Shops that fold sheet-metal panels lose people to one job: lifting heavy blanks from a stack, feeding them to the bender, turning them between bends and stacking the finished panels. They need a six-axis heavy payload arm for this work, delivered with its stand and a gripper for steel, stainless and aluminium sheet. A robot maker sells it to builders of bending cells, at a middle price. Buyers compare prices, but a stopped cell costs them more.

The bender's table is 1,000 mm above the floor. Stacks may lie anywhere round the arm. It works two shifts in oily dust, at 5 to 40 °C. The maker's existing cabinet, with controller and six drives, stands apart and supplies the arm by cable. Buyers also fit grippers of their own, so the tool face is standard.

The maker has machining, turning, grinding and gear-cutting shops, sheet-metal work, welding, painting and an assembly hall. Foundries, forges, moulders, extruders and dealers in drives, electrical and pneumatic parts supply the rest.

| Target or limit | Value |
|---|---|
| Payload at the tool face, gripper included | 130 kg |
| Reach, base axis to wrist centre | 2,865 mm |
| Turn of the base | ±180° |
| Speed, three main axes / wrist axes | at least 95 / 175 °/s |
| Repeatability | ±0.1 mm |
| Blanks | 600 × 600 to 2,000 × 1,000 mm, up to 100 kg |
| Mass with stand and gripper | at most 1,400 kg |
| Floor area within the feet | at most 1,100 × 1,100 mm |
| Protection | IP54 |
| Tool face | ISO 9409-1-100-6-M8 |
| Safety | ISO 10218-1 |
| Supply | 400 V three-phase, air at 6 bar |
| Volume | 300 a year |

## Design

**What the sheet asks of the arm**

The payload weighs 130 × 9.81 = 1,275 N. With a gripper of about 20 kg, 110 kg is left for the sheet and the clamps that the gripper still needs. The hard cases are the arm stretched out level, the arm leaning back under load, and a sheet held on edge, 517 mm from the wrist centre.

**1. Reach without a linkage**

The shoulder stands 260 mm ahead of axis 1, the lower arm is 1,030 mm long, and the forearm runs 1,562 mm with a 205 mm offset. Reach is 260 + 1,030 + √(1,562² + 205²) = 2,865 mm.

A parallel link would leave the elbow motor on the turret, but it restricts how far the arm folds. I put the motor at the elbow, which then turns from −200° to +68°. The price is an elbow of about 160 kg, or 160 × 9.81 × 1.03 = 1,600 N m at the shoulder.

The stand is 500 mm high. Over a 1,000 mm table the wrist then works 417 mm above the shoulder and reaches 2,830 mm. Standing on the floor, the arm would reach only 2,700 mm there.

**2. Holding up the shoulder**

Stretched out, the payload gives 1,275 × 2.82 = 3,600 N m. The links bring that to about 9,000 N m, an estimate. Without help the motor would have to hold 9,000 / (168 × 0.85) = 63 N m.

A counterweight giving 6,000 N m at 0.5 m would weigh 1,200 kg and break the mass limit. A nitrogen spring of some 11 kg gives 46 kN × 0.131 m = 6,000 N m with the arm level. Its worst case is the arm leaning back, where about 4,840 N m stays on the drive.

**3. Six drives from three motor sizes**

Lost motion of 3 arcminutes is 2.5 mm at full reach, so I buy two-stage cycloidal reducers instead of ordinary planetary ones. Their main bearings also carry the links, so the lower arm needs only one side.

| Axis | Motor | Whole ratio | Rated / peak N m | Asked |
|---|---|---|---|---|
| 1 | 35 N m | 160 | 3,136 / 7,840 | about 5,800 to full speed in 0.8 s |
| 2 | 35 N m, long stack | 168 | 4,900 / 12,250 | about 4,840 held |
| 3 | 35 N m | 169 | 3,724 / 9,310 | about 3,000 held, sheet flat |
| 4 | 9.5 N m | 88 | 712 / 2,137 | about 660 held |
| 5 | 9.5 N m | 91 | 736 / 1,960 | about 660 held |
| 6 | 4.8 N m | 84 | 343 / 875 | 100 kg, up to 0.35 m off centre |

The motors run to 3,000 rpm, so axis 1 reaches 3,000 × 6 / 160 = 112°/s. Stators, rotors, brakes and encoders are bought. The housings are ours, because motor 2 needs a longer stack and motor 5 needs its sockets on the rear cap.

**4. A wrist that lets cables through**

Concentric shafts through the forearm would keep the wrist motors at the elbow, but they fill the hollow that the cables need and add bevel gears. Instead, motor 5 lies across the wrist box and drives a 20 mm toothed belt on 40 and 45 teeth. Motor 6 sits in line on the swing housing. A spur pair of 26 and 74 teeth sets motor 4 aside, so axis 4 stays hollow.

**5. A full turn with cables inside**

A fixed stop with a 20 mm finger and a 30 mm dog would cost 25 mm at 306 mm radius, or 4.7° each way. The finger therefore rides on a shuttle that slides 33 mm to either side. Peak torque puts 7,840 / 0.306 = 25.6 kN on it, some 630 MPa in a rod that yields at 750.

Twelve motor leads, the air line and the signal lead rise through axis 1. A slack loop on a tray in the base gives them about 1.1 m of free length, so they twist 180 / 1.1 = 164°/m. The cable is rated for 360°/m.

**6. Iron near the floor, aluminium further out**

Base, turret, lower arm and elbow housing are ductile iron. Forearm, wrist housing and belt cover are A356, since the same walls in iron would weigh 2.6 times as much at the end of the arm. The swing housing is ductile iron with 10 mm walls.

**7. Gripping any sheet**

Magnets fail on aluminium and most stainless steel. The gripper has 28 suction cups on two slotted rails. At 0.6 bar over 40 mm each cup holds 75 N, together 2,100 N. A 600 mm square blank covers 12 of them. Flow valves cut each bare cup to 3 l/min, so each 70 l/min ejector loses 8 × 3 = 24 l/min.

**Making 300 a year**

- Housings: sand castings, mostly with 1.5° draft and 3 mm of machining stock. Reducer pilots are H7 and need gauging.
- Lower arm: too long for our machining centre, so it is roughed on the long table and its reducer seats are ground.
- Joints: the pilot centres each reducer. Its two dowels enter slots that point at the axis, so they don't fight the pilots.
- Motor frames and end shields: sawn from extrusions, then bored or turned. Flanges are milled from plate.
- Spur gears of axes 1 and 4: 16MnCr5, hobbed and case-hardened.
- Brackets, connector panel and battery lid: laser-cut sheet.
- Stand: welded tube and plate. The base's seats are milled after welding.
- Bought: reducers, gas spring, bearings, seals, belt, connectors, cables, profiles, cups and ejectors.

**Assembly and service**

1. Build and run the motors on the bench.
2. Build axis 1 with the turret upside down, bolt on the base, then fit the harness tray into its underside.
3. Set the column on the stand's two dowels, fit eight M20 screws, then motor 1.
4. Add lower arm and motor 2. Pin the gas spring, then charge it.
5. Add elbow, forearm, wrist and tool flange.
6. Fit harness brackets, connector panel and gripper. Fill with grease and set the zeros.

The leads of motors 5 and 6 unplug in the elbow, so the part that axis 4 twists is renewed alone. Renewing the main harness means lifting the robot off its stand. That stops the cell for long, so its life test must show how seldom it is needed.

**Check against the brief**

- Payload: met at the tool face by calculation, except for long holds leaning back. Axis 2 holds 4,840 of 4,900 N m there with the gas spring at 20 °C, but that 1% rests on estimated masses, so it isn't shown until the links are weighed. At 5 °C the spring loses 5% of its 3,400 N m, which brings the drive to 5,010, so the brake must take such holds. A 100 kg sheet on edge lies 300 mm further out. It brings axis 2 to about 4,900 there, which leaves nothing, and axis 3 to about 3,600 of 3,724 at full stretch. Such holds, nearer in once the gripper has its clamps, are to be tested, as is the belt of axis 5 at peak torque.
- Reach: met, 2,865 mm.
- Base turn: met, ±180°. The harness is to be life-tested.
- Speed: met by the gearing, 106°/s or more on the main axes and about 197°/s or more at the wrist. With full payload at full stretch it is to be tested: leaning back, motor 2 must give 34 N m near 3,000 rpm, where its 5.5 kW allow only 18 N m for long. How long it can give 34 is to be worked out first, from the motor's torque curve. With heavy blanks the speed of the main axes is missed: until the gripper has clamps that hold them in fast turns, the controller keeps axis 1 to 30°/s, and axes 2 and 3 to limits still to be set.
- Repeatability: to be tested.
- Blanks: met for lifting flat, 2,100 N against 981 N, but missed for heavy blanks on edge, in fast turns and whenever the brake stops axis 1, or axis 2 or 3 on its way down. Turning at full speed and full stretch, a 100 kg sheet pulls outward with 100 × 1.95² × 2.87 = 1,090 N, while friction holds 0.5 × (2,100 − 981) = 560 N, so with heavy blanks the controller holds axis 1 to 30°/s, reached in 0.8 s. The sheet then pulls with 100 × 0.52² × 2.87 = 78 N outward and 100 × 0.65 × 2.87 = 187 N along the turn, together about 200 N, which the cups hold down to a friction of 0.2. Axes 2 and 3 need limits too, still to be set: at full speed and full stretch, axis 2 makes a flat sheet pull outward with 100 × 1.85² × 2.6 = 890 N. On edge, at a dry friction of 0.5, the cups hold only 1,050 N, and less on oily sheet, so heavy blanks must not be held that way by the cups alone. Before release the gripper must get clamps that hold the sheet by its edge, both upright and in fast turns, and these are to be tested. They must also hold it when the brake stops axis 1, with 72 × 160 = 11,500 N m about twice as hard as the 5,800 N m that bring it to full speed. That slows the arm by 11,500 / 5,800 × 1.95 / 0.8 = 4.8 rad/s², at 30°/s too, and the sheet pulls with 100 × 4.8 × 2.87 = 1,380 N, far more than the 560 N of friction. Axis 2 takes 7,500 N m to full speed, 3,100 of them for weight, so its brake stops a sinking arm with (72 × 168 − 3,100) / (7,500 − 3,100) × 1.85 / 0.8 = 4.7 rad/s². A flat sheet then pulls down with 981 + 100 × 4.7 × 2.6 = 2,200 N, more than the cups' 2,100. Axis 3, stopped in the same way, gives (72 × 169 − 3,000) / (5,800 − 3,000) × 1.85 / 0.8 = 7.6 rad/s² and a pull of 981 + 100 × 7.6 × 1.56 = 2,170 N, so the clamps must also carry the sheet from below. How they reach edges 600 to 2,000 mm apart, and what closes them, is still to be worked out. They may weigh 130 − 20 − 100 = 10 kg, whose 98 N × 2.1 m = 206 N m would bring axis 3 to about 3,800 of 3,724 at full stretch, and axis 2 past its 4,900 leaning back, so heavy blanks on edge must be held nearer in. The vacuum left with 16 bare cups is to be tested too.
- Mass: met by estimate, 1,250 kg; to be weighed.
- Floor area: met, 944 mm square over the feet.
- IP54: to be tested.
- Tool face: met, six M8 on 100 mm, with a 63 mm recess and an 8 mm dowel hole.
- ISO 10218-1: not met yet by the stops; the rest is to be tested. The stops of axes 1 to 3 hold peak torque, but a run into one at speed bends the rod or crushes a buffer, which is then renewed. Before release all three must get energy absorbers that bring the loaded arm to rest from full speed, on axis 1 about 5,800 × 0.8 × 1.95 / 2 = 4,500 J; they may cost some swing of axes 2 and 3. At the 25.6 kN on its rod, axis 1 would need 4,500 / 25,600 = 0.18 m to stop, more than the gap between the lugs, so its whole stop must be made stronger, without costing the ±180°. Axes 4 to 6 have no stops and rely on the controller's limits.
- Supply: met for 400 V, for which the motors are wound and the inlet, at 500 V, is rated. What the 8 mm line leaves of the 6 bar at the ejectors is to be worked out from their air consumption.
- Two shifts in oily dust, up to 40 °C: not shown. The life of reducers, belt and gas spring and the heat of the motors are to be calculated for the cell's cycle.
- Price and volume: not costed, and the shops' hours for 300 a year not added up; both must be done before release.

The model still lacks the gripper's clamps, the energy absorbers of axes 1 to 3 and the stronger stop of axis 1.

One risk remains in the turret: its brow may hide shrinkage where no riser can stand, so the first casting is to be sectioned. Its stop dog has 0.2 mm of play in the pocket, since 0.04 mm might need fitting by hand. The dog's screws have 0.75 mm round them, so the pocket's wall still takes the blow first.

design.py (build123d, millimetres) builds the pieces and their assembly, and ends with product, the parts list, where each made piece names the folder of its shop programs. Its other words: bodies: what moves as one, the first standing still; joins: how the copies of a body hold; joints: a tree, each at 0 in the pose drawn; stops: copies that meet at the end of a range; loops: pins that close a linkage; couples: gears, screws, belts and cables; springs: their two ends; cables: drawn only; order: each copy with the way it comes from, and how far; show: about six seconds of the product at work; stands: false if it is held, hung or bolted down; mounted: what a wall, door or bench holds; yearly: how many are made in a year; spec: the ratings, loads, sizes and flows of such a product; drives: what moves each axis; tools: tool points with their payload. Part 1 of 6:

FILE: design.py
"""Six-axis bending-cell robot, 130 kg at 2865 mm, on its pedestal, with a suction frame."""

import math
from collections import defaultdict
from functools import cache
from typing import NamedTuple

from build123d import *


X, Y, Z = Vector(1, 0, 0), Vector(0, 1, 0), Vector(0, 0, 1)

# ---------------------------------------------------------------- axes
# Each link has its own frame: x forward, y to the robot's left, z up, origin on its axis.
PEDESTAL_H = 500
SHOULDER_X, SHOULDER_Z = 260, 600
ARM_L = 1030
ELBOW_Z = 205
WRIST_X = 1562
FLANGE_X = 218
POSE = (18, -19, 44.5, 9, 55, -55)
RANGES = ((-180, 180), (-70, 90), (-200, 68), (-200, 200), (-125, 125), (-360, 360))
SPEEDS = (112, 106, 106, 204, 198, 212)

# ---------------------------------------------------------------- shop standards
STOCK = 3  # machining stock on castings
DRAFT = 1.5
PLAY, SLIDING, SPIGOT_PLAY = 0.04, 0.02, 0.1  # clearance of a key, of a ground seat, of an end shield in its frame
TIGHT, SNUG = 0.03, 0.01  # interference of a press fit, and of a bearing's ring against a shoulder
GRIP = 0.6  # of a clamp or a rubber lip
LEAD = 0.8  # lead-in chamfer
FLAT_CORNER, DEEP_CORNER = 10, 32  # what an end mill, and a side cutter on a long arbor, leave of a face's corners
SHEET, PLATE, BAR = 3.04, 4.76, 6.35
GASKET, SQUEEZED = 1, 0.8  # flat rubber, free and as fitted
PITCH, FINE = {3: 0.5, 4: 0.7, 5: 0.8, 6: 1, 8: 1.25, 10: 1.5, 12: 1.75, 16: 2, 20: 2.5}, 1.5  # sockets, glands and conduit have the fine pitch
CORE = {3: 2.5, 4: 3.3, 5: 4.2, 6: 5, 8: 6.8, 10: 8.5, 12: 10.2, 16: 14, 20: 17.5}
CLEAR = {3: 3.4, 4: 4.5, 5: 5.5, 6: 6.6, 8: 9, 10: 11, 12: 13.5, 16: 17.5, 20: 22, 25: 25.5}
SINK = {3: 6.5, 4: 8, 5: 9.2, 6: 11, 8: 14.5, 10: 17.5, 12: 20, 16: 26, 20: 36}
HEAD = {3: (5.5, 2.5), 4: (7, 3), 5: (8.5, 4), 6: (10, 5), 8: (13, 6), 10: (16, 8), 12: (18, 10), 16: (24, 14), 20: (30, 17)}  # across, key
CORD, GROOVE_W, GROOVE_H = 2.5, 3.2, 1.9  # O-rings and their face grooves
DOWELS = {4: 10, 8: 16, 12: 32}  # ISO 2338: d, length
DOWEL_FLOAT, DOWEL_LEAD = 1, 0.3  # beside a pilot: how much longer a dowel's slot is than wide, and its lead-in
RELIEF = 2 * STOCK  # between a reducer and a wall that stays as cast
ZERO_HOLE = (6, 6)  # d, depth


def slip(d):
    """The seat for a pilot of this diameter, within H7."""
    return round(d + 0.03, 2)


def shrunk(d):
    """A shrink fit: a steel stack stays tight in aluminium up to 100 K of warming."""
    return round(1.0012 * d, 2)


def polar(r, angle, about=(0, 0)):
    return about[0] + r * math.cos(math.radians(angle)), about[1] + r * math.sin(math.radians(angle))


def ring(circle, count, start=0):
    """Spots evenly spaced on a pitch circle."""
    return [polar(circle / 2, start + k * 360 / count) for k in range(count)]


def groups(circle, count, each, pitch):
    """Evenly spaced groups of spots on a pitch circle."""
    return [polar(circle / 2, g * 360 / count + (k - (each - 1) / 2) * pitch) for g in range(count) for k in range(each)]


def both_ways(circle, angles):
    """Spots on a pitch circle, at these angles to either side of u."""
    return [polar(circle / 2, way * angle) for way in (1, -1) for angle in angles[::way]]


def four(u, v):
    return [(u, v), (-u, v), (-u, -v), (u, -v)]


def pair(u):
    return [(u, 0), (-u, 0)]


def mirrored(spots):
    """The same spots, seen from behind."""
    return [(u, -v) for u, v in spots]


CENTRE = [(0, 0)]


def face(origin, out, along=None):
    """A working face, with its z out of the metal."""
    return Plane(origin, along or (Y if abs(Vector(out).X) > 0.9 else X), out)


def radial(r, angle, z):
    """A working face that looks away from the z axis."""
    return face((*polar(r, angle), z), (*polar(1, angle), 0), Z)


def behind(plane, depth=0):
    """The face that looks the other way, depth under this one."""
    return Plane(plane.origin - plane.z_dir * depth, plane.x_dir, -plane.z_dir)


# ---------------------------------------------------------------- machined features
class Land(NamedTuple):
    """A round face, cut down to the plane from d to the opening inside."""

    face: Plane
    d: float
    inside: float = 0
    over: float = STOCK


class Flat(NamedTuple):
    """An oblong face, cut down to the plane."""

    face: Plane
    length: float
    width: float
    over: float = STOCK
    corner: float = FLAT_CORNER


class Back(NamedTuple):
    """The back of a flange, cut from its rim in to the neck."""

    face: Plane
    d: float
    neck: float
    over: float = 12


class Spigot(NamedTuple):
    """A face that is cut down from rim to d, and leaves a pilot of that height standing."""

    face: Plane
    d: float
    height: float
    rim: float


class Groove(NamedTuple):
    """An O-ring's groove in a face, from d outward."""

    face: Plane
    d: float


class Seat(NamedTuple):
    """A bore with a flat floor and a lead-in, opened from the hole that is there."""

    face: Plane
    d: float
    depth: float
    hole: float = 0
    lead: float = LEAD


class Lead(NamedTuple):
    """The lead-in of a bore that is cut from its far end."""

    face: Plane
    d: float


class Undercut(NamedTuple):
    """A circlip's groove in a bore, from the plane down."""

    face: Plane
    d: float
    width: float


class Pocket(NamedTuple):
    face: Plane
    length: float
    width: float
    corner: float
    depth: float


class Slot(NamedTuple):
    """A slot with round ends and a lead-in, along the face's x."""

    face: Plane
    length: float
    width: float
    depth: float
    lead: float = LEAD


class Scallops(NamedTuple):
    """Seats for screw heads in the back of a flange; a side cutter of d goes in from the rim, up to each spot."""

    face: Plane
    spots: list
    d: float
    over: float


class Holes(NamedTuple):
    """kind: "clear" and "tap" for screws of that size, "drill" and "ream" for plain holes. sink: depth of a counterbore."""

    face: Plane
    spots: list
    kind: str
    size: float
    depth: float
    through: bool = False
    sink: float = 0
    over: float = 0
    fine: bool = False

    @property
    def pitch(self):
        return FINE if self.fine else PITCH[self.size]

    @property
    def d(self):
        if self.fine:
            return self.size - FINE
        if self.kind == "ream":
            return round(self.size - 0.3, 1) if self.size <= 13 else math.floor(2 * self.size - 0.1) / 2
        return {"clear": CLEAR, "tap": CORE}.get(self.kind, {}).get(self.size, self.size)

    @property
    def drilled(self):
        return self.depth + (0 if self.through else 3 * self.pitch if self.kind == "tap" else self.kind == "ream" and self.size <= 13)


def clear(at, spots, size, depth, sink=0, over=0):
    return Holes(at, spots, "clear", size, depth, True, sink, over)


def tapped(at, spots, size, depth, through=False, over=0, fine=False):
    return Holes(at, spots, "tap", size, depth, through, 0, over, fine)


def dowel_seat(at, spots, d):
    """Reamed holes into which dowels are pressed by half their length."""
    return Holes(at, spots, "ream", d - TIGHT, DOWELS[d] / 2)


def dowel_hole(at, spots, d):
    """Reamed holes that slide over those dowels."""
    return Holes(at, spots, "ream", d + SLIDING, DOWELS[d] / 2 + 1)


def dowel_slot(at, spots, d):
    """A pilot centres the joint, so its dowel only clocks it, in a slot that points at the axis."""
    spot = at.from_local_coords(spots[0])
    return Slot(face(spot, at.z_dir, spot - at.origin), slip(d) + DOWEL_FLOAT, slip(d), DOWELS[d] / 2 + 1, DOWEL_LEAD)


def zero_hole(origin, out):
    """Axes 2 to 6 have one on each side of their seam; at zero, the two pins of the mastering gauge drop in together."""
    return Holes(face(origin, out), CENTRE, "ream", *ZERO_HOLE, over=STOCK)


# ---------------------------------------------------------------- servo motors
class Connector(NamedTuple):
    """A round connector and its lead."""

    stub: int  # the socket's thread, of the fine pitch
    coupling: int
    pitch: float
    outlet: tuple  # of the angled plug: height, length
    rating: str
    lead: float


CONNECTORS = {
    "Large power": Connector(25, 40, 1.5, (52, 50), "630 V 70 A", 16),  # M40, for 4 x 6 mm2 and two pairs
    "Power": Connector(16, 23, 1, (48, 36), "630 V 30 A", 8),  # M23, for 4 x 1 mm2 and two pairs
    "Encoder": Connector(12, 17, 1, (48, 36), "60 V 3 A", 7),  # M17, for three pairs
}
SOCKET_H, SOCKET_INSERT, SOCKET_STUB, COUPLING_L, STRAIGHT_PLUG_L, LOCK_NUT_H = 20, 8, 8, 11, 62, 4
SHORT_OUTLET = (36, 30)  # of the plugs that lie under the wrist's window


class Motor(NamedTuple):
    """z runs out along the shaft from the mounting face."""

    name: str
    side: float
    pilot: float
    circle: float
    screw: int
    flange: float
    frame: float
    shield: float
    cap: tuple  # d, length
    fins: tuple  # groove width, depth
    stator: tuple  # outside, bore, end turns
    shaft: tuple  # d, length
    key: tuple  # width, height, length, depth in the shaft
    front: tuple  # bearing: bore, outside, width
    rear: tuple
    seal: tuple
    core: float  # the rotor's seat
    brake: tuple  # d, length, bolt circle, screw, screw length
    brake_key: tuple
    floor: float  # the brake's floor in the shield
    tie: tuple  # x, y, screw, screw length
    draw: tuple  # the bolt that draws a gear onto the shaft, and how far it enters
    lead_way: tuple  # through the shield, for the phases: radius, hole, wire
    sockets: dict  # power and encoder socket: how far along the shield, or their spots on the cap
    rating: tuple  # kW, N m, brake N m; it runs on to TOP_RPM, at torques that fall beyond its rated speed
    grams: tuple  # stator, rotor, brake
    rear_entry: bool = False  # the sockets stand on the cap
    long_stack: bool = False  # more of the same laminations, with a frame, shaft and shield of their own

    @property
    def stack_name(self):
        return "Shoulder" if self.long_stack else self.name

    @property
    def shield_name(self):
        return self.stack_name if self.long_stack else self.rear_name

    @property
    def rear_name(self):
        return "Wrist" if self.rear_entry else self.name

    @property
    def rim(self):
        return 2 * CAP_WALL if self.rear_entry else CAP_WALL + 1

    @property
    def joint(self):
        return -self.flange - self.frame

    @property
    def end(self):
        return self.joint - self.shield

    @property
    def well(self):
        return self.brake[0] + 12

    @property
    def mounts(self):
        return ring(self.circle, 4, 45)

    @property
    def ties(self):
        return four(*self.tie[:2])

    @property
    def shield_ties(self):
        """No stock screw spans a long stack: its ties are sunk in the frame, and its shield has screws of its own beside them."""
        return four(*self.tie[1::-1]) if self.long_stack else self.ties

    @property
    def shield_tie_length(self):
        return SHIELD_SCREW_L if self.long_stack else self.tie[3]

    @property
    def tie_grip(self):
        """Two diameters of thread in the aluminium flange."""
        return 2 * self.tie[2]

    @property
    def thermal_way(self):
        return polar(self.well / 2 - 3, THERMAL_WAY[1])

    @property
    def cap_screws(self):
        return ring(self.well + 9, 3, 60)

    @property
    def plate_screws(self):
        return ring(self.front[1] + 14, 3, 90)

    @property
    def key_top(self):
        return self.shaft[0] / 2 + self.key[1] - self.key[3]

    @property
    def key_z(self):
        return self.shaft[1] - 5 - self.key[2] / 2

    @property
    def hub(self):
        return 2 * (self.key_top + SET_SCREW)

    @property
    def brake_end(self):
        """The same motor, with the brake's seat and key in place of the nose's."""
        return self._replace(shaft=(self.rear[0] - 2, self.brake[1] - 12), key=self.brake_key)


PILOT_H, SPIGOT_H, SHOULDER_H, CAP_WALL, SET_SCREW = 3, 4, 4, 3, 6
THERMAL_WAY = (4, -13)  # d, angle: the 24 V wires of the thermal protector have a hole of their own
WAVE_GAP, WAVE_W, WAVE_T = 1.5, 3, 0.5  # the washer that preloads the bearings
ENCODER_D, ENCODER_H, ENCODER_EARS, ENCODER_BORE, ENCODER_SEAT, ENCODER_HUB = 36, 22, 22, 10, 12, 15
ENCODER_LEAF, ENCODER_LIFT = 0.4, 2  # its spring plate, and how far it stands off the brake
PLATE_SCREW, TURNS_GAP = (4, 12), 2  # the screws that clamp the front bearing, and the gap from their heads to the winding
TIE_HOLE, SHIELD_SCREW_L = {5: 5.8, 6: 7, 8: 9}, 45  # extruded in the frames, for each size of screw; the screws of a long stack's shield
TOP_RPM = 3000
# Mounting faces: 180 square with pilot 114.3 on 200, 130 with 110 on 145, 90 with 80 on 100.
LARGE = Motor("Large", 180, 114.3, 200, 12, 22, 170, 90, (100, 36), (6, 4), (160, 100, 20), (35, 79), (10, 8, 56, 5), (40, 80, 18), (30, 62, 16),
              (40, 55, 7), 46, (125, 45, 110, 6, 50), (8, 7, 28, 4), 26, (79, 42, 8, 200), (10, 23), (71, 11, 4.4), {"Large power": 40, "Encoder": 78},
              (5.5, 35, 72), (12500, 4900, 3200))
MEDIUM = Motor("Medium", 130, 110, 145, 8, 16, 104, 66, (78, 28), (4, 3), (114, 70, 14), (22, 55), (6, 6, 36, 3.5), (25, 52, 15), (20, 47, 14),
               (25, 37, 5), 32, (88, 32, 76, 4, 35), (6, 6, 18, 3.5), 20, (57.5, 29, 6, 130), (6, 13), (46.5, 6, 2.2), {"Power": 21, "Encoder": 51},
               (2, 9.5, 16), (3700, 1400, 1200))
SMALL = Motor("Small", 90, 80, 100, 6, 17, 102, 82, (58, 28), (3, 2), (76, 46, 12), (19, 45), (6, 6, 28, 3.5), (20, 42, 12), (15, 35, 11),
              (20, 30, 5), 26, (60, 32, 50, 4, 35), (5, 5, 18, 3), 36, (39, 22.5, 5, 120), (6, 13), (32.5, 6, 2.2), {"Power": 37, "Encoder": 67},
              (1.5, 4.8, 8), (1750, 460, 550))
WRIST_MOTOR = MEDIUM._replace(cap=(50, 13), sockets={"Power": (32, 25), "Encoder": (32, -25)}, rear_entry=True)  # its plugs face the wrist's window
SHOULDER_MOTOR = LARGE._replace(frame=210, shield=80, floor=18, sockets={"Large power": 32, "Encoder": 69},
                                grams=(16100, 6600, LARGE.grams[2]), long_stack=True)  # it holds the stretched arm without a fan
PLUG_ANGLES = (180, 180, 0, 0, 180, 0)  # how each motor's plugs are clocked
MOTOR_LEADS = [(number, kind) for number, m in enumerate((LARGE, SHOULDER_MOTOR, LARGE, MEDIUM, WRIST_MOTOR, SMALL), 1) for kind in m.sockets]


# ---------------------------------------------------------------- reducers
class Reducer(NamedTuple):
    """A two-stage cycloidal unit; z = 0 is the carrier's face and the unit lies below it."""

    axis: int
    rated: int  # N m; 2.5 times as much to start and stop
    ratio: float
    grams: int
    d: float
    body: float
    carrier: float
    length: float
    flange: tuple  # its two faces under the carrier's
    bolts: tuple  # case: screw, spots
    taps: tuple  # carrier: (screw, spots), ...
    bore: float
    ball: float  # section of the main bearings
    dowel: tuple  # d, and its angle on the carrier's bolt circle
    hollow: tuple = ()  # centre gear: d, seat of the wheel, bolt circle; bearing; tube: d, flange, bolt circle, length; seal

    @property
    def seat(self):
        return self.flange[1]

    @property
    def case_dowel(self):
        return [(math.hypot(*self.bolts[1][0]), 0)]

    @property
    def carrier_dowel(self):
        return [polar(math.hypot(*self.taps[0][1][0]), self.dowel[1])]


PILOT = 4  # depth of a carrier in the link that it drives
REDUCER_1 = Reducer(1, 3136, 43, 79500, 430, 380, 330, 118, (38, 68), (12, ring(406, 18, 10)), ((16, groups(280, 3, 5, 18)),), 104, 20, (8, 180),
                    ((156, 124, 140), (120, 150, 16), (100, 146, 130, 186), (100, 120, 12)))
REDUCER_2 = Reducer(2, 4900, 169, 57200, 326, 284, 252, 137, (58, 84), (12, ring(306, 24, 7.5)), ((12, groups(224, 4, 5, 12)),), 57, 20, (8, 45))
REDUCER_3 = Reducer(3, 3724, 169, 44000, 295, 255, 222, 131, (24, 50), (10, ring(276, 24, 7.5)), ((10, groups(196, 3, 8, 14)), (12, groups(136, 3, 3, 22.5))), 57, 18, (8, 180))
REDUCER_4 = Reducer(4, 1470, 31, 27000, 277, 235, 222, 105, (30, 55), (10, ring(256, 16, 11.25)), ((10, ring(204, 16, 11.25)),), 60, 14, (8, 180),
                    ((98, 68, 84), (65, 85, 10), (56, 98, 84, 172), (56, 72, 8)))
REDUCER_5 = Reducer(5, 784, 81, 8600, 188, 148, 132, 64, (8, 22), (8, ring(168, 12, 15)), ((8, ring(112, 12, 15)),), 28, 10, (4, 180))
REDUCER_6 = Reducer(6, 350, 84, 4200, 136, 112, 98, 62, (21, 35), (5, ring(124, 16, 11.25)), ((8, ring(82, 12, 15)),), 38, 7, (4, 180))
GEARS_1 = (2.5, 25, 93, 24)  # module, pinion, wheel, width
GEARS_4 = (2, 26, 74, 20)
BACKLASH = 0.15
REDUCERS, EFFICIENCY = (REDUCER_1, REDUCER_2, REDUCER_3, REDUCER_4, REDUCER_5, REDUCER_6), 0.85
GEAR_REACH = {2: 166.5, 3: 112, 6: 68}  # by axis: from the motor's face to the end of its input gear
DRAW_BOLT_L = {1: 50, 2: 100, 3: 45, 4: 20, 6: 30}  # by axis; the key drives the gear, and this bolt keeps it on the shaft
GUARD_WINDOWS = (30, 3, 34)  # d, count, angle: through them an anvil backs the carrier of reducer 2 while its dowel is pressed
RING_RELIEF = (8, 2)  # a shoulder meets a bearing's outer ring only: how much smaller its bore is, and how deep
DRAIN_R, DRAIN_ANGLE, DRAIN_D, DRAIN_RING, SUMP_Z = 140, 60, 8, 12, -16  # the way of old grease out of reducer 1, from just over its seal
CENTRE_GEAR_W, WHEEL_GAP, TUBE_WALL, TUBE_FLANGE, TUBE_SPIGOT, PULLEY_SCREW_Z = 20, 6, 3, 6, 12, 24
BELT_PITCH, BELT_W, BELT_BACK, PULLEYS, BELT_SPAN = 5, 20, 2, (40, 45), 248.7  # HTD 710-5M-20
INPUT_BEARING, INPUT_KEY = (20, 47, 20.6), (6, 6, 18, 3.5)  # 3204
INPUT_SEAL, CIRCLIP, CIRCLIP_GROOVE, CIRCLIP_LAND = (20, 30, 5), (42, 1.75), (49.5, 1.85), 1.5  # DIN 472 47 x 1.75

# ---------------------------------------------------------------- pedestal
TOP_W, TOP_T, TOP_CORNER, TOP_HOLE = 800, 25.4, 50, 300
LEG_W, LEG_WALL, LEG_AT = 127, 6.35, 322
RAIL_W, RAIL_H, RAIL_AT, TIE_Z = 76.2, 101.6, 334, 140
FOOT_W, FOOT_T, ANCHOR_AT, ANCHOR_D = 300, 19.05, 110, 30
GUSSET_T = 9.53
GUSSET = [(0, 0), (80, 0), (80, 20), (28, 335, 12), (0, 335)]
TOP_SKIM, SEAT_W = 1, 150  # the four seats of the base are milled into the top after welding
TOP_EYES = four(355, 355)  # threads for the eye bolts by which the pedestal is lifted
TOP_Z = PEDESTAL_H + TOP_SKIM - TOP_T
LEG_H = TOP_Z - FOOT_T
RAIL_L = 2 * LEG_AT - LEG_W

# ---------------------------------------------------------------- base
SOLE, SOLE_CUT, SOLE_Z, SOLE_TOP, SOLE_PAD = 298, 228, 10, 38, 160
BASE_BOLTS = four(272, 207) + four(207, 272)
BASE_SEATS, BASE_DOWELS = four((SOLE + SOLE_PAD) / 2, (SOLE + SOLE_PAD) / 2), [(276, 176), (-276, -176)]
TOOLING_HOLES = four(246, 246)  # they hold the base on the mill
DOWEL_SLOT_L = 16  # one dowel centres the base; the other only clocks it, in a slot that takes up the error of their pitch
DRAIN_PORT = (208.5, 178)  # r, z of the plug in the neck
BASE_TOP, DECK_Z, DECK_HOLE = 194, 166, 164
BELL = [(0, SOLE_Z), (286, SOLE_Z), (285, 36), (274, 42, 8), (271, 64, 30), (210, 160, 50), (207, BASE_TOP + STOCK), (0, BASE_TOP + STOCK)]
BELL_ROOM = [(0, -STOCK), (259, -STOCK), (256, 58, 20), (190, DECK_Z, 14), (DECK_HOLE / 2, DECK_Z), (DECK_HOLE / 2, 215), (0, 215)]  # open below, so it drains
BOX_X, BOX_W, BOX_TOP, BOX_WALL = -420, 324, 188, 13
HATCH = (270, 138, 101)  # width, height, middle
LUG_X, LUG_L, LUG_GAP, LUG_T, LUG_TOP = -320, 84, 126, 27, 230
# The stop holds the peak torque of axis 1: 25.6 kN, 38 off the rod's axis, are 630 MPa in a rod that yields at 750.
# It is the last resort behind the controller's limits: a run into it at speed bends the rod, which is then renewed.
SLIDE_Z, ROD_D, ROD_Z = 190, 25, 209
SHUTTLE = [(-28, -18.4), (28, -18.4), (28, 43, 3), (0, 43, 3), (0, 22, FLAT_CORNER), (-28, 22, 3)]
SHUTTLE_W, FINGER_W, SHUTTLE_BUSH, STOP_RING = 40, 20, 28, (37, 10)  # it would cock only at a friction of 0.5; the bush has 0.1
POINTER = [(-30, -14, 3), (-16, -14, 3), (-16, 62, 3), (14, 62), (20, 66), (14, 70), (-24, 70, 4), (-24, 22, 10), (-30, 16, 5)]  # from the rod's axis
POINTER_SCREWS = [(-23, -7), (-23, 8)]
BULKHEAD_X, BULKHEAD_T, ENTRY_AT, ENTRY = -275, 12, (-278, 55, 96), (147, 58, 17)  # they shut the box off from the open bell
AIR_D, SIGNAL_D = 8, 5  # the tool's lines
# Where the motors' leads, then the tool's, pass inlet and cable entry: along, and in which of the two rows. None crosses another
LEAD_PLACES = [(24, -1), (24, 1), (45, 1), (45, -1), (-10, 1), (-27, 1), (-49, -1), (-49, 1), (-38, 1), (7, 1), (7, -1), (-10, -1), (-27, -1), (-38, -1)]
LEAD_ROW, EARTH_PIN = 8.5, (0, -52)
# The slack loop of axis 1 lies on a tray in the bell. The gap round the tray drains, and its ears fit the base one way only
TRAY_D, TRAY_TOP, TRAY_SCREW_R, TRAY_ROOT = 508, 16, 274, 2
TRAY_EAR, TRAY_EAR_R, TRAY_ANGLES, TRAY_PLAY = (50, 40, 6), 262, (20, 115, 245, 335), 0.6  # length, width and corner of an ear
TRAY_CLAMPS = {"Harness clamp": face((-40, 175, 0), Z, -Y), "Bundle clamp": face((-70, 90, 0), Z, -Y)}  # where the loop begins
PANEL = (316, 172)
PANEL_SCREWS = four(147, 77) + pair(147) + [(-60, 77), (0, -77)]
INLET_AT, INLET_CUT, INLET_SCREWS = (-103, 0), (36, 112), four(16, 65)  # 24B heavy-duty connector
LID_AT, LID, LID_CUT, LID_SCREWS = (44, 41), (156, 58), (130, 44), pair(71)
PANEL_T, LID_T, HOOD_TOP = PLATE, SHEET, 80
GLANDS, GLAND_H = {32: (40, -4), 16: (25, 41), 10: (16, -44)}, 30  # for power, encoders and air: thread, place along the hood
EARTH_AT, EARTH_BOSS, TERMINAL_T = (-385, -112, 44), (26, 26), 1  # a boss of its own inside the box
BOARD_PLUGS = [(x, y) for x in (40, 49) for y in (11, 0, -11)]  # one for each encoder
CELLS, CELL_PEGS = [(-24, 9.5), (-24, -9.5)], [(23.24, -6), (-23.24, 6)]  # two AA holders
BOARD, BOARD_SCREWS, SPACER_H, SPACER_HOLE = (126, 41, 1.6), four(58.5, 16), 10, 4.2

OUTPUT_1 = face((0, 0, BASE_TOP - PILOT), -Z)
BASE_SOLE = face((0, 0, 0), -Z)
HATCH_FACE = face((BOX_X, 0, HATCH[2]), -X, -Y)
PANEL_SEAT = HATCH_FACE.offset(SQUEEZED)
BASE_SCREWS = clear(face((0, 0, SOLE_TOP), Z), BASE_BOLTS, 20, SOLE_TOP, sink=1.5)
CARRIER_1_SCREWS = clear(OUTPUT_1.offset(BASE_TOP - PILOT - DECK_Z), REDUCER_1.taps[0][1], 16, BASE_TOP - PILOT - DECK_Z, sink=2)
ROUND_DOWEL, SLOT_DOWEL = (face((*spot, 0), -Z, (*spot, 0)) for spot in BASE_DOWELS)
TRAY_SEAT, TRAY_SCREWS = face((0, 0, TRAY_TOP), Z), [polar(TRAY_SCREW_R, angle) for angle in TRAY_ANGLES]
TRAY_POCKETS = [face((*polar(TRAY_EAR_R, angle), SOLE_Z), -Z, (*polar(1, angle), 0)) for angle in TRAY_ANGLES]
DRAIN_FACE = radial(DRAIN_PORT[0], -DRAIN_ANGLE, DRAIN_PORT[1])  # new grease goes in through the turret's deck, and drives the old out here
BASE_CUTS = [
    *[Flat(face((*spot, 0), -Z), SEAT_W, SEAT_W) for spot in BASE_SEATS],
    dowel_hole(ROUND_DOWEL, CENTRE, 12)._replace(size=slip(12)),
    Lead(ROUND_DOWEL, slip(12)),
    Slot(SLOT_DOWEL, DOWEL_SLOT_L, slip(12), DOWELS[12] / 2 + 1),
    *[Pocket(at, TRAY_EAR[0] + TRAY_PLAY, TRAY_EAR[1] + TRAY_PLAY, TRAY_EAR[2], TRAY_TOP - SOLE_Z) for at in TRAY_POCKETS],
    tapped(behind(TRAY_SEAT), mirrored(TRAY_SCREWS), 6, 11),
    CARRIER_1_SCREWS,
    Holes(BASE_SOLE, TOOLING_HOLES, "drill", 8, SOLE_TOP, True),
    clear(BASE_SOLE, BASE_BOLTS, 20, SOLE_TOP),
    Land(behind(OUTPUT_1, PILOT), 424, DECK_HOLE),
    Seat(behind(OUTPUT_1, PILOT), slip(REDUCER_1.carrier), PILOT, DECK_HOLE),
    dowel_slot(behind(OUTPUT_1), mirrored(REDUCER_1.carrier_dowel), REDUCER_1.dowel[0]),
    Pocket(face((LUG_X, 0, LUG_TOP), Z), 130, LUG_GAP, 10, LUG_TOP - SLIDE_Z),
    BASE_SCREWS,
    Flat(HATCH_FACE, 340, 200, 6),
    tapped(HATCH_FACE, PANEL_SCREWS, 6, 12),
]
EARTH_FACE, ROD_SCREW_FACE = face(EARTH_AT, -X), face((LUG_X, (LUG_GAP + LUG_T) / 2, LUG_TOP), Z)
ENTRY_FACE, ENTRY_SCREWS = face(ENTRY_AT, -X, -Y), [(v, u) for u, v in INLET_SCREWS]  # cut-out and screws of size 24B
ENTRY_SEAT = Flat(ENTRY_FACE, ENTRY[0] + 21, ENTRY[1] + 20, STOCK, DEEP_CORNER)
POINTER_FACE = face((LUG_X, -LUG_GAP / 2 - LUG_T - (LUG_TOP - ROD_Z) / (LUG_TOP - BOX_TOP), ROD_Z), (0, BOX_TOP - LUG_TOP, 1))  # the lug's drafted side
BASE_JIG = [
    tapped(ENTRY_FACE, ENTRY_SCREWS, 4, 10),
    tapped(POINTER_FACE, POINTER_SCREWS, 5, 10),
    Holes(face((LUG_X, LUG_GAP / 2 + LUG_T, ROD_Z), Y), CENTRE, "ream", ROD_D, LUG_GAP + 2 * LUG_T + 2, True, over=1.5),
    tapped(ROD_SCREW_FACE, CENTRE, SET_SCREW, LUG_TOP - ROD_Z - ROD_D / 2 + 1, True),
    tapped(EARTH_FACE, CENTRE, 6, 13),
    Holes(DRAIN_FACE, CENTRE, "drill", CORE[10], DRAIN_PORT[0] - DRAIN_R + 6, over=1),
    tapped(DRAIN_FACE, CENTRE, 10, 14, over=1),
    Holes(behind(OUTPUT_1), [polar(DRAIN_R, -DRAIN_ANGLE)], "drill", DRAIN_D, BASE_TOP - PILOT - DRAIN_PORT[1]),
]

# ---------------------------------------------------------------- turret
SKIRT_Z = BASE_TOP - PILOT + REDUCER_1.seat
DECK_TOP, DECK_T, CEILING_Z, HUB_TOP = 359, 32, 341, 378
DRUM = [(0, SKIRT_Z - STOCK), (268, SKIRT_Z - STOCK), (272, 272, 6), (269, 284, 6), (246, 296, 10), (244, DECK_TOP - 10), (0, DECK_TOP - 10)]
DECK = [(308, 0), (304, 76, 30), (168, 268), (-183, 268), (-248, 0), (-200, -146), (0, -248), (200, -164, 60), (304, -104, 40)]
NOSE = [(240, SKIRT_Z - STOCK), (292, SKIRT_Z - STOCK), (292, 286, 6), (240, 296)]
NOSE_W = 210
BROW, BROW_W, BROW_POCKETS = [(235, 284), (290, 284), (300, 334), (235, 334)], 104, (21, 312, 28)  # y, z, size
RING_R, RING_Y, RING_WALL, RING_ROOM = 186, (-62, 44), 30, 167
LEG = [(350, 110, 300, -94, 70), (392, 110, 320, -72, 52), (434, 110, 352, -60, 43), (490, 110, 402, -59, 42)]  # z, x, x, y, y
LEG_POCKETS = [[(128, 374, 8), (205, 374, 8), (205, 418, 8), (128, 462, 8)], [(226, 374, 8), (288, 374, 8), (312, 414, 8), (226, 408, 8)]]
WEB_T = 36
WEB = [(130, 345), (130, 680), (84, 640), (70, 566, 60), (-45, 550, 150), (-125, 549, 15), (-140, 345)]
ARCH = [(-62, 368), (66, 368), (66, 490, 50), (-62, 490, 50)]
CHEEK_Y = (243, 271)
CHEEK = [(168, 334), (0, 548, 380), (-216, 548, 10), (-224, 510, 10), (-288, 464, 16), (-288, 428, 16), (-220, 386, 20), (-184, 334)]
INNER_CHEEK = [(-90, 345), (-90, 549), (-216, 548, 10), (-224, 510, 10), (-288, 464, 16), (-288, 428, 16), (-220, 386, 20), (-184, 345)]
INNER_PLAN = [(-92, 2), (-128, 2), (-198, 124, 20), (-300, 124), (-300, 154), (-178, 154, 30)]
CHEEK_HOLE, CHEEK_TAPS = (-78, 388, 52), (-122, 498)  # x, z, d; the middle of two spare threads
CHEEK_STEP, CHEEK_SPARES = (-195, 1.5), [(-211, 480), (-235, 460), (-235, 432)]  # x and depth of a step across the cheek; threads behind it
PIVOT, PIVOT_FACE = (-235, 446), 114
ZERO_TAB, ZERO_TAB_AT, ZERO_SLOT, ZERO_2 = (44, 24, 12), (-264, -91, 268), 5, 12  # the pointer of axis 1 meets the slot; angle of the holes of axis 2
GEAR_ROOM_R, MOTOR_1_Z, MOTOR_1_PAD = 216, 430, 192
PAD_POCKET = ((-102, -40), 40, 400)  # place, d, top: it cores out the corner between motor 1's pad and the web
MOTOR_1_AT = polar(GEARS_1[0] * (GEARS_1[1] + GEARS_1[2]) / 2, 252.5)
BUFFER_D, BUFFER_H, BUFFER_STUD = 30, 18, (8, 12)
BUFFER_2_R, BUFFER_2_Y, BUFFER_2_ANGLES = 205, 24, ((-26, 1), (164, -1))  # the lug's face, and the way it looks
TURRET_DOG, TURRET_DOG_X, TURRET_DOG_SCREWS, LET_IN = (92, 30, 30), 274, [(-30, 0), (2, 0)], 8  # the walls of its pocket take the blow
DOG_PLAY = 0.2  # it drops in without fitting, and meets the wall before its screws meet their holes
GUIDE_L, GUIDE_OUT, GUIDE_H, GUIDE_TAB, GUIDE_AT = 166, 72, 58, (72, 40), (-24, 424)
TIES, TIE_W, TIE_T = (14, 0), 7.6, 1.5  # along the guide
GROMMET = (42, 60, 3)  # bore, rim and its height
BUNDLE_D, BUNDLE_SPAN = 33, 27  # the leads of motors 1 and 2
DECK_BOSS, DECK_BOSS_D = face((-220, 30, DECK_TOP + 14), Z), 26  # with a spare thread

SEAT_1 = face((0, 0, SKIRT_Z), -Z)
MOUNT_1 = face((*MOTOR_1_AT, MOTOR_1_Z), Z, -Y)
MOUNT_2 = face((SHOULDER_X, RING_Y[0], SHOULDER_Z), -Y, -X)
OUTPUT_2 = MOUNT_2.offset(-RING_WALL)
PIVOT_SEAT = face((PIVOT[0], PIVOT_FACE, PIVOT[1]), -Y)
CHEEK_MOUTH = face((CHEEK_HOLE[0], CHEEK_Y[1], CHEEK_HOLE[1]), Y)
GUIDE_FACE = face((GUIDE_AT[0], CHEEK_Y[1], GUIDE_AT[1]), Y)
GUIDE_SCREWS = [(28, 25), (66, 25)]
DECK_FALL = (275, 5)  # the deck thins toward both sides, for draft
DECK_PAD = face((-44, 126, 366), Z, (*polar(1, 20), 0))  # for the clamp that takes the twist of axis 1 off the harness
DECK_SEAT = face((87, -170, DECK_TOP - 170 * DECK_FALL[1] / DECK_FALL[0]), (0, -DECK_FALL[1], DECK_FALL[0]))  # and for that of motors 1 and 2


def lug_face(centre, r, y, angle, way):
    """The face of a stop lug beside a pitching axis; it looks along the turn."""
    x, z = polar(r, angle, centre)
    out = polar(1, angle + 90 * way)
    return Plane((x, y, z), Y, (out[0], 0, out[1]))


BUFFERS_2 = [lug_face((SHOULDER_X, SHOULDER_Z), BUFFER_2_R, BUFFER_2_Y, *a) for a in BUFFER_2_ANGLES]

# ---------------------------------------------------------------- balancer
# The spring gives 6000 N m at +90 degrees (46 kN) and 3400 at -70. With 130 kg on the flange, the suction frame included,
# the drive of axis 2 is left with 3100 N m in front and 4840 over its back; without a load, with 3800 at most.
# At +90 degrees 18 mm of stroke are left, so the dog lands on its lug, over the crushed buffer, before the piston bottoms.
BALANCER_Y, EYE_R, EYE_W, EYE_L, FORK_GAP = 190, 36, 30, 64, 38
PIN_D, PIN_HOLE, PIN_L, PIN_HEAD, PIN_SCREWS = 25 - SLIDING, 25, 140, (72, 6), ring(52, 3, 90)
EYE_BEARING, EYE_BALL, EYE_SPACER = (25, 42, 16), 20, (30, 8.3)  # GE25 with the width of its ball; spacer: d, length
BARREL_D, BARREL_L, PISTON_ROD, STROKE, SPRING_STUD = 76, 321, 45, 170, (20, 22)
STROKE_SPARE, FILLER = 4, (14, 9, 42)  # beyond the dead centre; the filling valve: d, height, from the barrel's end
BELLOWS_FOLDS, BELLOWS_WALL = 8, 1.5

# ---------------------------------------------------------------- lower arm
ARM_ROWS = [(-70, -150, 197, 56, 270), (40, -148, 194, 56, 293), (150, -132, 180, 56, 312), (260, -104, 158, 66, 326), (370, -92, 133, 116, 340),
            (480, -96, 110, 154, 345), (590, -110, 92, 182, 344), (700, -124, 87, 197, 340), (810, -139, 98, 201, 334), (920, -149, 125, 201, 323),
            (ARM_L, -148, 148, 201, 305)]  # z, back, front, inner side, outer side
ARM_CHAMFERS, ARM_EDGE, ARM_WALL, ARM_ROOM = (12, 20), 10, 12, (60, 888)  # inner and outer chamfer
CUP_R, CUP_Y, CUP_FLOOR, CUP_PILOT = 180, (52, 127), 114, 36
CRANK, CRANK_FACE, NOSE_R = (131, 6), 286, 66
EAR = [(-260, 215), (-100, 202), (-86, 166, 16), (10, 134, 24), (20, 80, 60), (88, -62, NOSE_R - 6), (CRANK[0] + NOSE_R + 2, -62, NOSE_R - 2), (CRANK[0] + NOSE_R + 2, CRANK[1]),
       (260, CRANK[1]), (260, -260), (-260, -260)]  # what is open behind and under the fork
SLOT_Y = (140, 242)
SLOT = [(-200, 290), (-92, 260, 40), (175, 32, 40), (175, -24, 30), (184, -48), (184, -120), (-200, -120)]
SLOT_ARCH = (96, 134, 250, 160)  # d, angle, start and length from the crank pin: the balancer lies in it when the rear buffer is flat
FORK_BOSS, PEEP_HOLE = 76, (186, 36, 64)  # y, z, d
HEAD_Y, HEAD_FLOOR, RECESS_R, HEAD_TOP_Y = 196, 236, 124, 280
CORE_HOLE = (-20, 720, 70)  # x, z, d
POSTS, POST_Y, POST_D, POST_SPAN = [(-15, 250), (-15, 765)], 364, 26, 38
LABEL_PAD = (117, 150, 36, 60, 314)  # x, z, width, length, y
EDGE_PAD, EDGE_PAD_AT = (22, 46, 38), (-60, 329, 426)  # on the rear edge
# The dogs of axes 2 and 3 are cast on. The peak torque of axis 2 (60 kN, 29 over the root) leaves 90 MPa in one, which yields at 210 kN.
# They are the last resort behind the controller's limits: a run into them at speed crushes the buffer, which is then renewed.
DOG, DOG_ROOT, DOG_PLINTH = (61, 32, 45), 3, (100, 48, 36)  # the plinth spreads the blow into the arm's wall
DOG_RIB = (70, 110, 40)  # width, length, depth: inside the arm it feeds each dog from its hub as the casting freezes
DOG_2_AT, DOG_3_AT = (BUFFER_2_R, 79), (217, 255)  # radius, angle
CLAMP_PLATE, CLAMP_WINGS, CLAMP_EAR, CLAMP_W, HARNESS_D = (58, 100), (96, 24), 5, 24, 44

CRANK_R, PIVOT_R = math.hypot(*CRANK), math.dist(PIVOT, (SHOULDER_X, SHOULDER_Z))
BALANCER_LONG = CRANK_R + PIVOT_R
BALANCER_L = math.dist(PIVOT, polar(CRANK_R, math.degrees(math.atan2(CRANK[1], CRANK[0])) - POSE[1], (SHOULDER_X, SHOULDER_Z)))

SEAT_2 = face((0, CUP_Y[0], 0), -Y)
OUTPUT_3 = face((0, HEAD_Y + PILOT, ARM_L), Y, Z)
CRANK_SEAT = face((CRANK[0], CRANK_FACE, CRANK[1]), Y)
POST_FACES = [face((x, POST_Y, z), Y) for x, z in POSTS]


def dog_face(centre, y, r, angle):
    x, z = polar(r, angle, centre)
    along = polar(1, angle + 90)
    return Plane((x, y, z), (along[0], 0, along[1]), -Y)


DOG_FACES = [dog_face((0, 0), CUP_Y[0] + 1, *DOG_2_AT), dog_face((0, ARM_L), HEAD_Y + 1, *DOG_3_AT)]

# ---------------------------------------------------------------- elbow housing
ELBOW_PILOT = 33
ELBOW_R, ELBOW_Y, ELBOW_WALL = 160, (-3, HEAD_Y + PILOT - REDUCER_3.seat), 35
NECK_R, NECK_X, SHELL_T = 139, (150, 270), 14
ELBOW_PARTING = 19  # the mould's joint; drum, chin and shell have draft from it
ELBOW_SIDE = [(284, 58), (284, 348), (150, 348, 100), (50, 300, 200), (-84, 188, 150), (-140, 60), (0, 0), (112, -112), (250, 58)]
ELBOW_FRONT = [(0, -150), (134, -150), (NECK_R - 1, ELBOW_Z), (0, ELBOW_Z), (-117, 132), (0, -60)]
WINDOW = ((104, 248), (50, 218), 50)  # ends, width
DISH, DISH_Y = [(238, 196, 12), (170, 196, 12), (170, 128, 12), (208, 78, 14), (238, 94, 14)], 128
CHIN_ROOM, CHIN_ROOM_Y = [(112, 104), (140, 130), (234, 130, 6), (234, 71, 6), (148, -35, 6), (148, 40, 60)], (22, 116)
LIFT_BOSSES, LIFT_BOSS_D, LIFT_BOSS_TOP = [(206, 56), (206, -56)], 30, 362
LUG_Y = (104, 192)
STOP_ROOT_Y, STOP_BACK = 76, 50  # the peak torque of axis 3 leaves 135 MPa in a stop lug
LUG_POCKET = (33, 166, 196, 16, 16)  # in the flank of the front lug: angle, from and to what radius, widths
SLING_LUGS = [(126, 197), (235, 196)]  # angle, outer radius
BUFFER_3_Y, BUFFER_3_ANGLES = 172, ((40.5, 1), (337.5, -1))
MOTOR_4_AT, MOTOR_4_PAD = polar(GEARS_4[0] * (GEARS_4[1] + GEARS_4[2]) / 2, 165, (0, ELBOW_Z)), 138
# The harness crosses the plane of the lower arm where that never comes
BRACKET_AT, BRACKET_FACE, BRACKET_W, BRACKET_OUT = (214, 240), 142, 100, 108
CROSSING = (262, 168)  # x, z; 30 clear of the arm at -200 degrees
# The leads that axis 4 twists are a harness of their own. It plugs in behind the guard tube, through which its straight plugs pass
BREAK_AT, BREAK_LUG, BREAK_SCREWS = (0, 25, 172), (44, 30, 18), pair(12)
BREAK_SPOTS = {(5, "Power"): (23, 66), (5, "Encoder"): (-23, 66), (6, "Encoder"): (-23, 30), (6, "Power"): (23, 30)}
SOCKET_PLATE = (76, 90, 5, (0, 37))

SEAT_3 = face((0, ELBOW_Y[1], 0), Y)
MOUNT_3 = face((0, ELBOW_Y[0], 0), -Y, (-1, 0, 1))
SEAT_4 = face((NECK_X[1], 0, ELBOW_Z), X)
MOUNT_4 = face((NECK_X[0], *MOTOR_4_AT), -X, -Y)

BRACKET_SEAT = face((BRACKET_AT[0], BRACKET_FACE, BRACKET_AT[1]), Y)
BRACKET_SCREWS = pair(14)
BREAK_FACE = face(BREAK_AT, -X, -Y)
CHIN = [Vector(x, ELBOW_PARTING, z) for x, z in ELBOW_SIDE[:-3:-1]]
CHIN_FACE = Plane(face(CHIN[0], (CHIN[1] - CHIN[0]).cross(Y), Y).location * Rot(Y=DRAFT) * Pos(51, -28))
FITTING = (25, 12, 40, 34)  # of the hose: thread, its length, across, height
BUFFERS_3 = [lug_face((0, 0), DOG_3_AT[0], BUFFER_3_Y, *a) for a in BUFFER_3_ANGLES]

# ---------------------------------------------------------------- forearm
ROOT_X = NECK_X[1] + REDUCER_4.seat
ROOT_R, ROOT_T, TIP_X, TIP_R, TIP_PILOT, TIP_BORE = 118, 25, 1165, 108, 150, 132
TUBE = [(91, ROOT_X + ROOT_T + 6), (90, 640, 200), (85, 700, 200), (79, 1108, 30), (TIP_R - 2, 1142, 20)]  # radius, x
TUBE_BORE = [(62, ROOT_X + 14, 8), (81, ROOT_X + 50, 20), (80, 640), (75, 700), (69, 1100), (TIP_BORE / 2, TIP_X - 14)]
# The wrist's screws stand where a straight driver reaches them: over the motor's box, through it, or from behind on the belt's side
TIP_CIRCLE, OVER_BOX, THROUGH_BOX, FROM_BEHIND = 188, (68, 90), (26,), (114, 140, 166)  # angles from the left
TIP_BOLTS, TURNED_BOLTS, TIP_DOWEL = both_ways(TIP_CIRCLE, THROUGH_BOX + OVER_BOX), both_ways(TIP_CIRCLE, FROM_BEHIND), ring(TIP_CIRCLE, 1)
TIP_T, SCALLOP_CIRCLE, SCALLOP = 20, 235, (63, 30)  # under the heads behind the flange; d and length of their seats
# A rubber disc between forearm and wrist grips the leads, and takes the twist of axis 4. Its two halves are laid round the finished leads
HOLDER_T, HOLDER_SQUEEZED = 6, 5
HOLDER_HOLES = {(5, "Power"): -46, (6, "Power"): -6, (6, "Encoder"): 6, (5, "Encoder"): 46}  # z, along the split
LIFT_EYE = (124, 15, 14, 14)  # height, radius, hole, thickness
JACKING_HOLES = [(0, way * math.hypot(*REDUCER_4.taps[0][1][0])) for way in (1, -1)]  # two screws in them push the forearm off its pilot
SIDE_PAD = (510, 180, 64, 96)  # x, length, width, y
SMALL_PAD = (990, -35, 24, 88)  # x, angle, width, height
HOSE_PADS, HOSE_PAD, HOSE_PAD_Z = (690, 1070), (34, 56), 93
HOSE_ARM, HOSE_ARM_SCREWS, HOSE_D, HOSE_OUT, HOSE_SPAN = (250, 40), pair(16), 28, 188, 25

OUTPUT_4 = face((ROOT_X, 0, 0), X)
TIP_FACE = face((TIP_X, 0, 0), X)
HOSE_FACES = [face((x, 0, HOSE_PAD_Z), Z, -Y) for x in HOSE_PADS]
UNDER_FACE = face((985, 0, -HOSE_PAD_Z + 3), -Z, Y)

# ---------------------------------------------------------------- wrist housing, in the forearm's frame
COLLAR_T, COLLAR_NECK, COLLAR_BORE = 16, 84, TIP_BORE
CASE_Y, CASE_R = (-178, -100), 98
WRIST_ROWS = [(-104, 1230, 1402, 97), (-30, 1230, 1402, 89), (40, 1229, 1400, 79), (100, 1226, 1396, 66)]  # y, back, front, half height
WRIST_WALL, WRIST_CORNERS = 8, (26, 14)
WRIST_WINDOW = [(1236, -14, 8), (1262, -46, 8), (1318, -46, 8), (1332, 0, 8), (1318, 46, 8), (1262, 46, 8), (1236, 14, 8)]
MOTOR_5_X, LEDGE_Y, BELT_Y = WRIST_X - BELT_SPAN, -144, -188
MOTOR_PLATE, MOTOR_PLATE_SCREWS, TENSION = (168, 9.53), four(10, 75), 2
ACCESS_PLUG = 12  # shuts the driver's way through the box
BEARING_WALL, BEARING_BOSS = (-144, -167), (64, -176)  # the boss: d, y
COVER_H, COVER_WALL, COVER_RIM = 29, 5, 8
COVER_SCREWS = [*[polar(CASE_R - 6, a, (WRIST_X, 0)) for a in (-90, -30, 30, 90)], *[polar(CASE_R - 6, a, (MOTOR_5_X, 0)) for a in (90, 150, 210, 270)], (1438, CASE_R - 6), (1438, 6 - CASE_R)]

SLEEVE_D, SLEEVE_SPAN = 19, 20  # the leads of motor 6

COLLAR_FACE = behind(TIP_FACE)
SLEEVE_FACE = face((1354, WRIST_ROWS[-1][0], -8), Y, Z)
SEAT_5 = face((WRIST_X, CASE_Y[1], 0), Y)
COVER_FACE = face((0, CASE_Y[0], 0), -Y)
LEDGE = face((MOTOR_5_X, LEDGE_Y, 0), -Y)
MOUNT_5 = face((MOTOR_5_X, LEDGE_Y, 0), Y, -X)

# ---------------------------------------------------------------- swing housing and tool flange
DISC_R, DISC_Y, SWING_WALL = 86, (CASE_Y[1] + REDUCER_5.seat - PILOT, -54), 10
MOTOR_6_X, CUP_6_X, CUP_6_R, BLEND_X = 105, 165, 69, 134
GUSSET_CUT = [(-100, -54), (-52, -54), (MOTOR_6_X - STOCK, 64), (MOTOR_6_X - STOCK, 100), (-100, 100)]
GUSSET_WINDOW, GUSSET_HOLES = [(28, -40, 9), (82, -42, 8), (82, 10, 8)], [(16, -16), (32, -4), (48, 8)]
CUP_PAD, CUP_PAD_X = (26, 26, 3), 147
FLANGE_D, FLANGE_T, FLANGE_RECESS, FLANGE_BOLTS, FLANGE_DOWEL = 125, 18, (63, 6), ring(100, 6, 30), [(50, 0)]  # ISO 9409-1-100-6-M8

CLIP_REACH, CLIP_W, CLIP_T, WRIST_LEAD = 11, 12, 1.2, CONNECTORS["Power"].lead

CLIP_FACE = face((118, 24, CUP_6_R), Z)
OUTPUT_5 = face((0, DISC_Y[0] + PILOT, 0), Y)
SEAT_6 = face((CUP_6_X, 0, 0), X)
MOUNT_6 = face((MOTOR_6_X, 0, 0), -X)

# ---------------------------------------------------------------- suction frame: z runs on from the tool flange
SPACER_L, SPACER_D, SPACER_FLANGE = 132, 80, (120, 12)
SPACER_BORE, SPACER_HOLLOW = 56, 68  # in the pilot, and wider below it to spare the arm weight
SPACER_FOOT = 21  # two diameters of thread for the screws that carry the frame
HUB_PLATE, HUB_SCREWS = (190, 244, 9.53), four(75, 100) + four(75, 50)
PROFILE, PROFILE_SLOT, PROFILE_LIP, PROFILE_ROOM, PROFILE_FLOOR = 40, 8.2, 4.3, 20, 7.8  # 40 x 40, slot 8
PROFILE_HOLLOWS, PROFILE_HOLLOW_D = four(15, 15), 7
FRAME_L, FRAME_SPAN, CROSS_AT, SADDLE_AT = 1340, 380, (-540, -75, 75, 540), (-635, -390, -180, 0, 180, 390, 635)
SADDLE_GAP, SADDLE_R, SADDLE_FOOT, STEM_TOP = 6, 9, 37, 30
TEE_H, TEE_PORT, TEE_REACH = 26, 19, 14
SADDLE_W, CUP_AT, STEM_L, CUP_D, CUP_H = 28, 52, 90, 60, 26
CUP_THREAD, VALVE = (9.73, 0.907, 6), (17, 16)  # G1/8: d, pitch, length; the flow valve over each cup
CUP_INSERT = [(15, 4), (21, 7)]
TOOL_ARM_OUT, TOOL_ARM_W, TOOL_RING_D = 160, 52, 146
EJECTOR, EJECTOR_AT, EJECTOR_SCREWS = (70, 46, 44), 98, pair(28)
VACUUM_D = 6
SUPPLY_PORTS, VACUUM_PORTS = {AIR_D: 28, SIGNAL_D: 38}, [(5 * (k - 3), 25 if k % 2 else 35) for k in range(len(SADDLE_AT))]  # over the ejector's foot
FRAME_Z = PLATE + SPACER_L + HUB_PLATE[2]


# ================================================================ sketches and features
def outline(corners, at=Plane.XY):
    """A face through corners (u, v), or (u, v, radius) where they are rounded."""
    if sum(a[0] * b[1] - a[1] * b[0] for a, b in zip(corners, [*corners[1:], corners[0]])) < 0:
        corners = corners[::-1]
    spots, bends = [Vector(c[:2]) for c in corners], []
    for k, (spot, corner) in enumerate(zip(spots, corners)):
        back, on = ((spots[j % len(spots)] - spot).normalized() for j in (k - 1, k + 1))
        half, radius = math.radians(back.get_angle(on)) / 2, corner[2] if len(corner) > 2 else 0
        run = radius / math.tan(half)
        bends.append([spot + back * run, spot + (back + on).normalized() * radius * (1 / math.sin(half) - 1), spot + on * run] if run > 1e-3 else [spot])
    edges = []
    for bend, following in zip(bends, [*bends[1:], bends[0]]):
        if len(bend) > 1:
            edges.append(Edge.make_three_point_arc(*bend))
        if (following[0] - bend[-1]).length > 1e-6:
            edges.append(Edge.make_line(bend[-1], following[0]))
    return Face(Wire(edges)).moved(at.location)


def oblong(length, width, corner=0, about=(0, 0)):
    return [(about[0] + u, about[1] + v, corner)[: 3 if corner else 2] for u, v in four(length / 2, width / 2)]


def cross(tall, wide, corner):
    """The corners of two oblongs laid across each other."""
    quarter = [(wide[0] / 2, wide[1] / 2), (tall[0] / 2, wide[1] / 2), (tall[0] / 2, tall[1] / 2)]
    return [(u * right, v * up, corner) for right, up in ((1, 1), (-1, 1), (-1, -1), (1, -1)) for u, v in quarter[:: right * up]]


def disc(d, at=Plane.XY, about=(0, 0)):
    return Face(Wire.make_circle(d / 2, Plane(at.from_local_coords(about), at.x_dir, at.z_dir)))


def slot(a, b, width, at=Plane.XY):
    """A slot with round ends about the spots a and b."""
    with BuildSketch() as sketch:
        SlotCenterPoint(((a[0] + b[0]) / 2, (a[1] + b[1]) / 2), b, width)
    return sketch.face().moved(at.location)


def side(y):
    """The plane at y on which (u, v) is (x, z); it looks toward -y."""
    return Plane.XZ.offset(-y)


def level(z):
    return Plane.XY.offset(z)


def turn(profile, at=Plane.XY, mode=Mode.ADD):
    """Revolves a profile (r, z) about the z of a plane."""
    revolve(outline(profile, Plane(at.origin, at.x_dir, -at.y_dir)), Axis(at.origin, at.z_dir), mode=mode)


def tube(bore, d, z0, z1):
    return [(bore / 2, z0), (d / 2, z0), (d / 2, z1), (bore / 2, z1)]
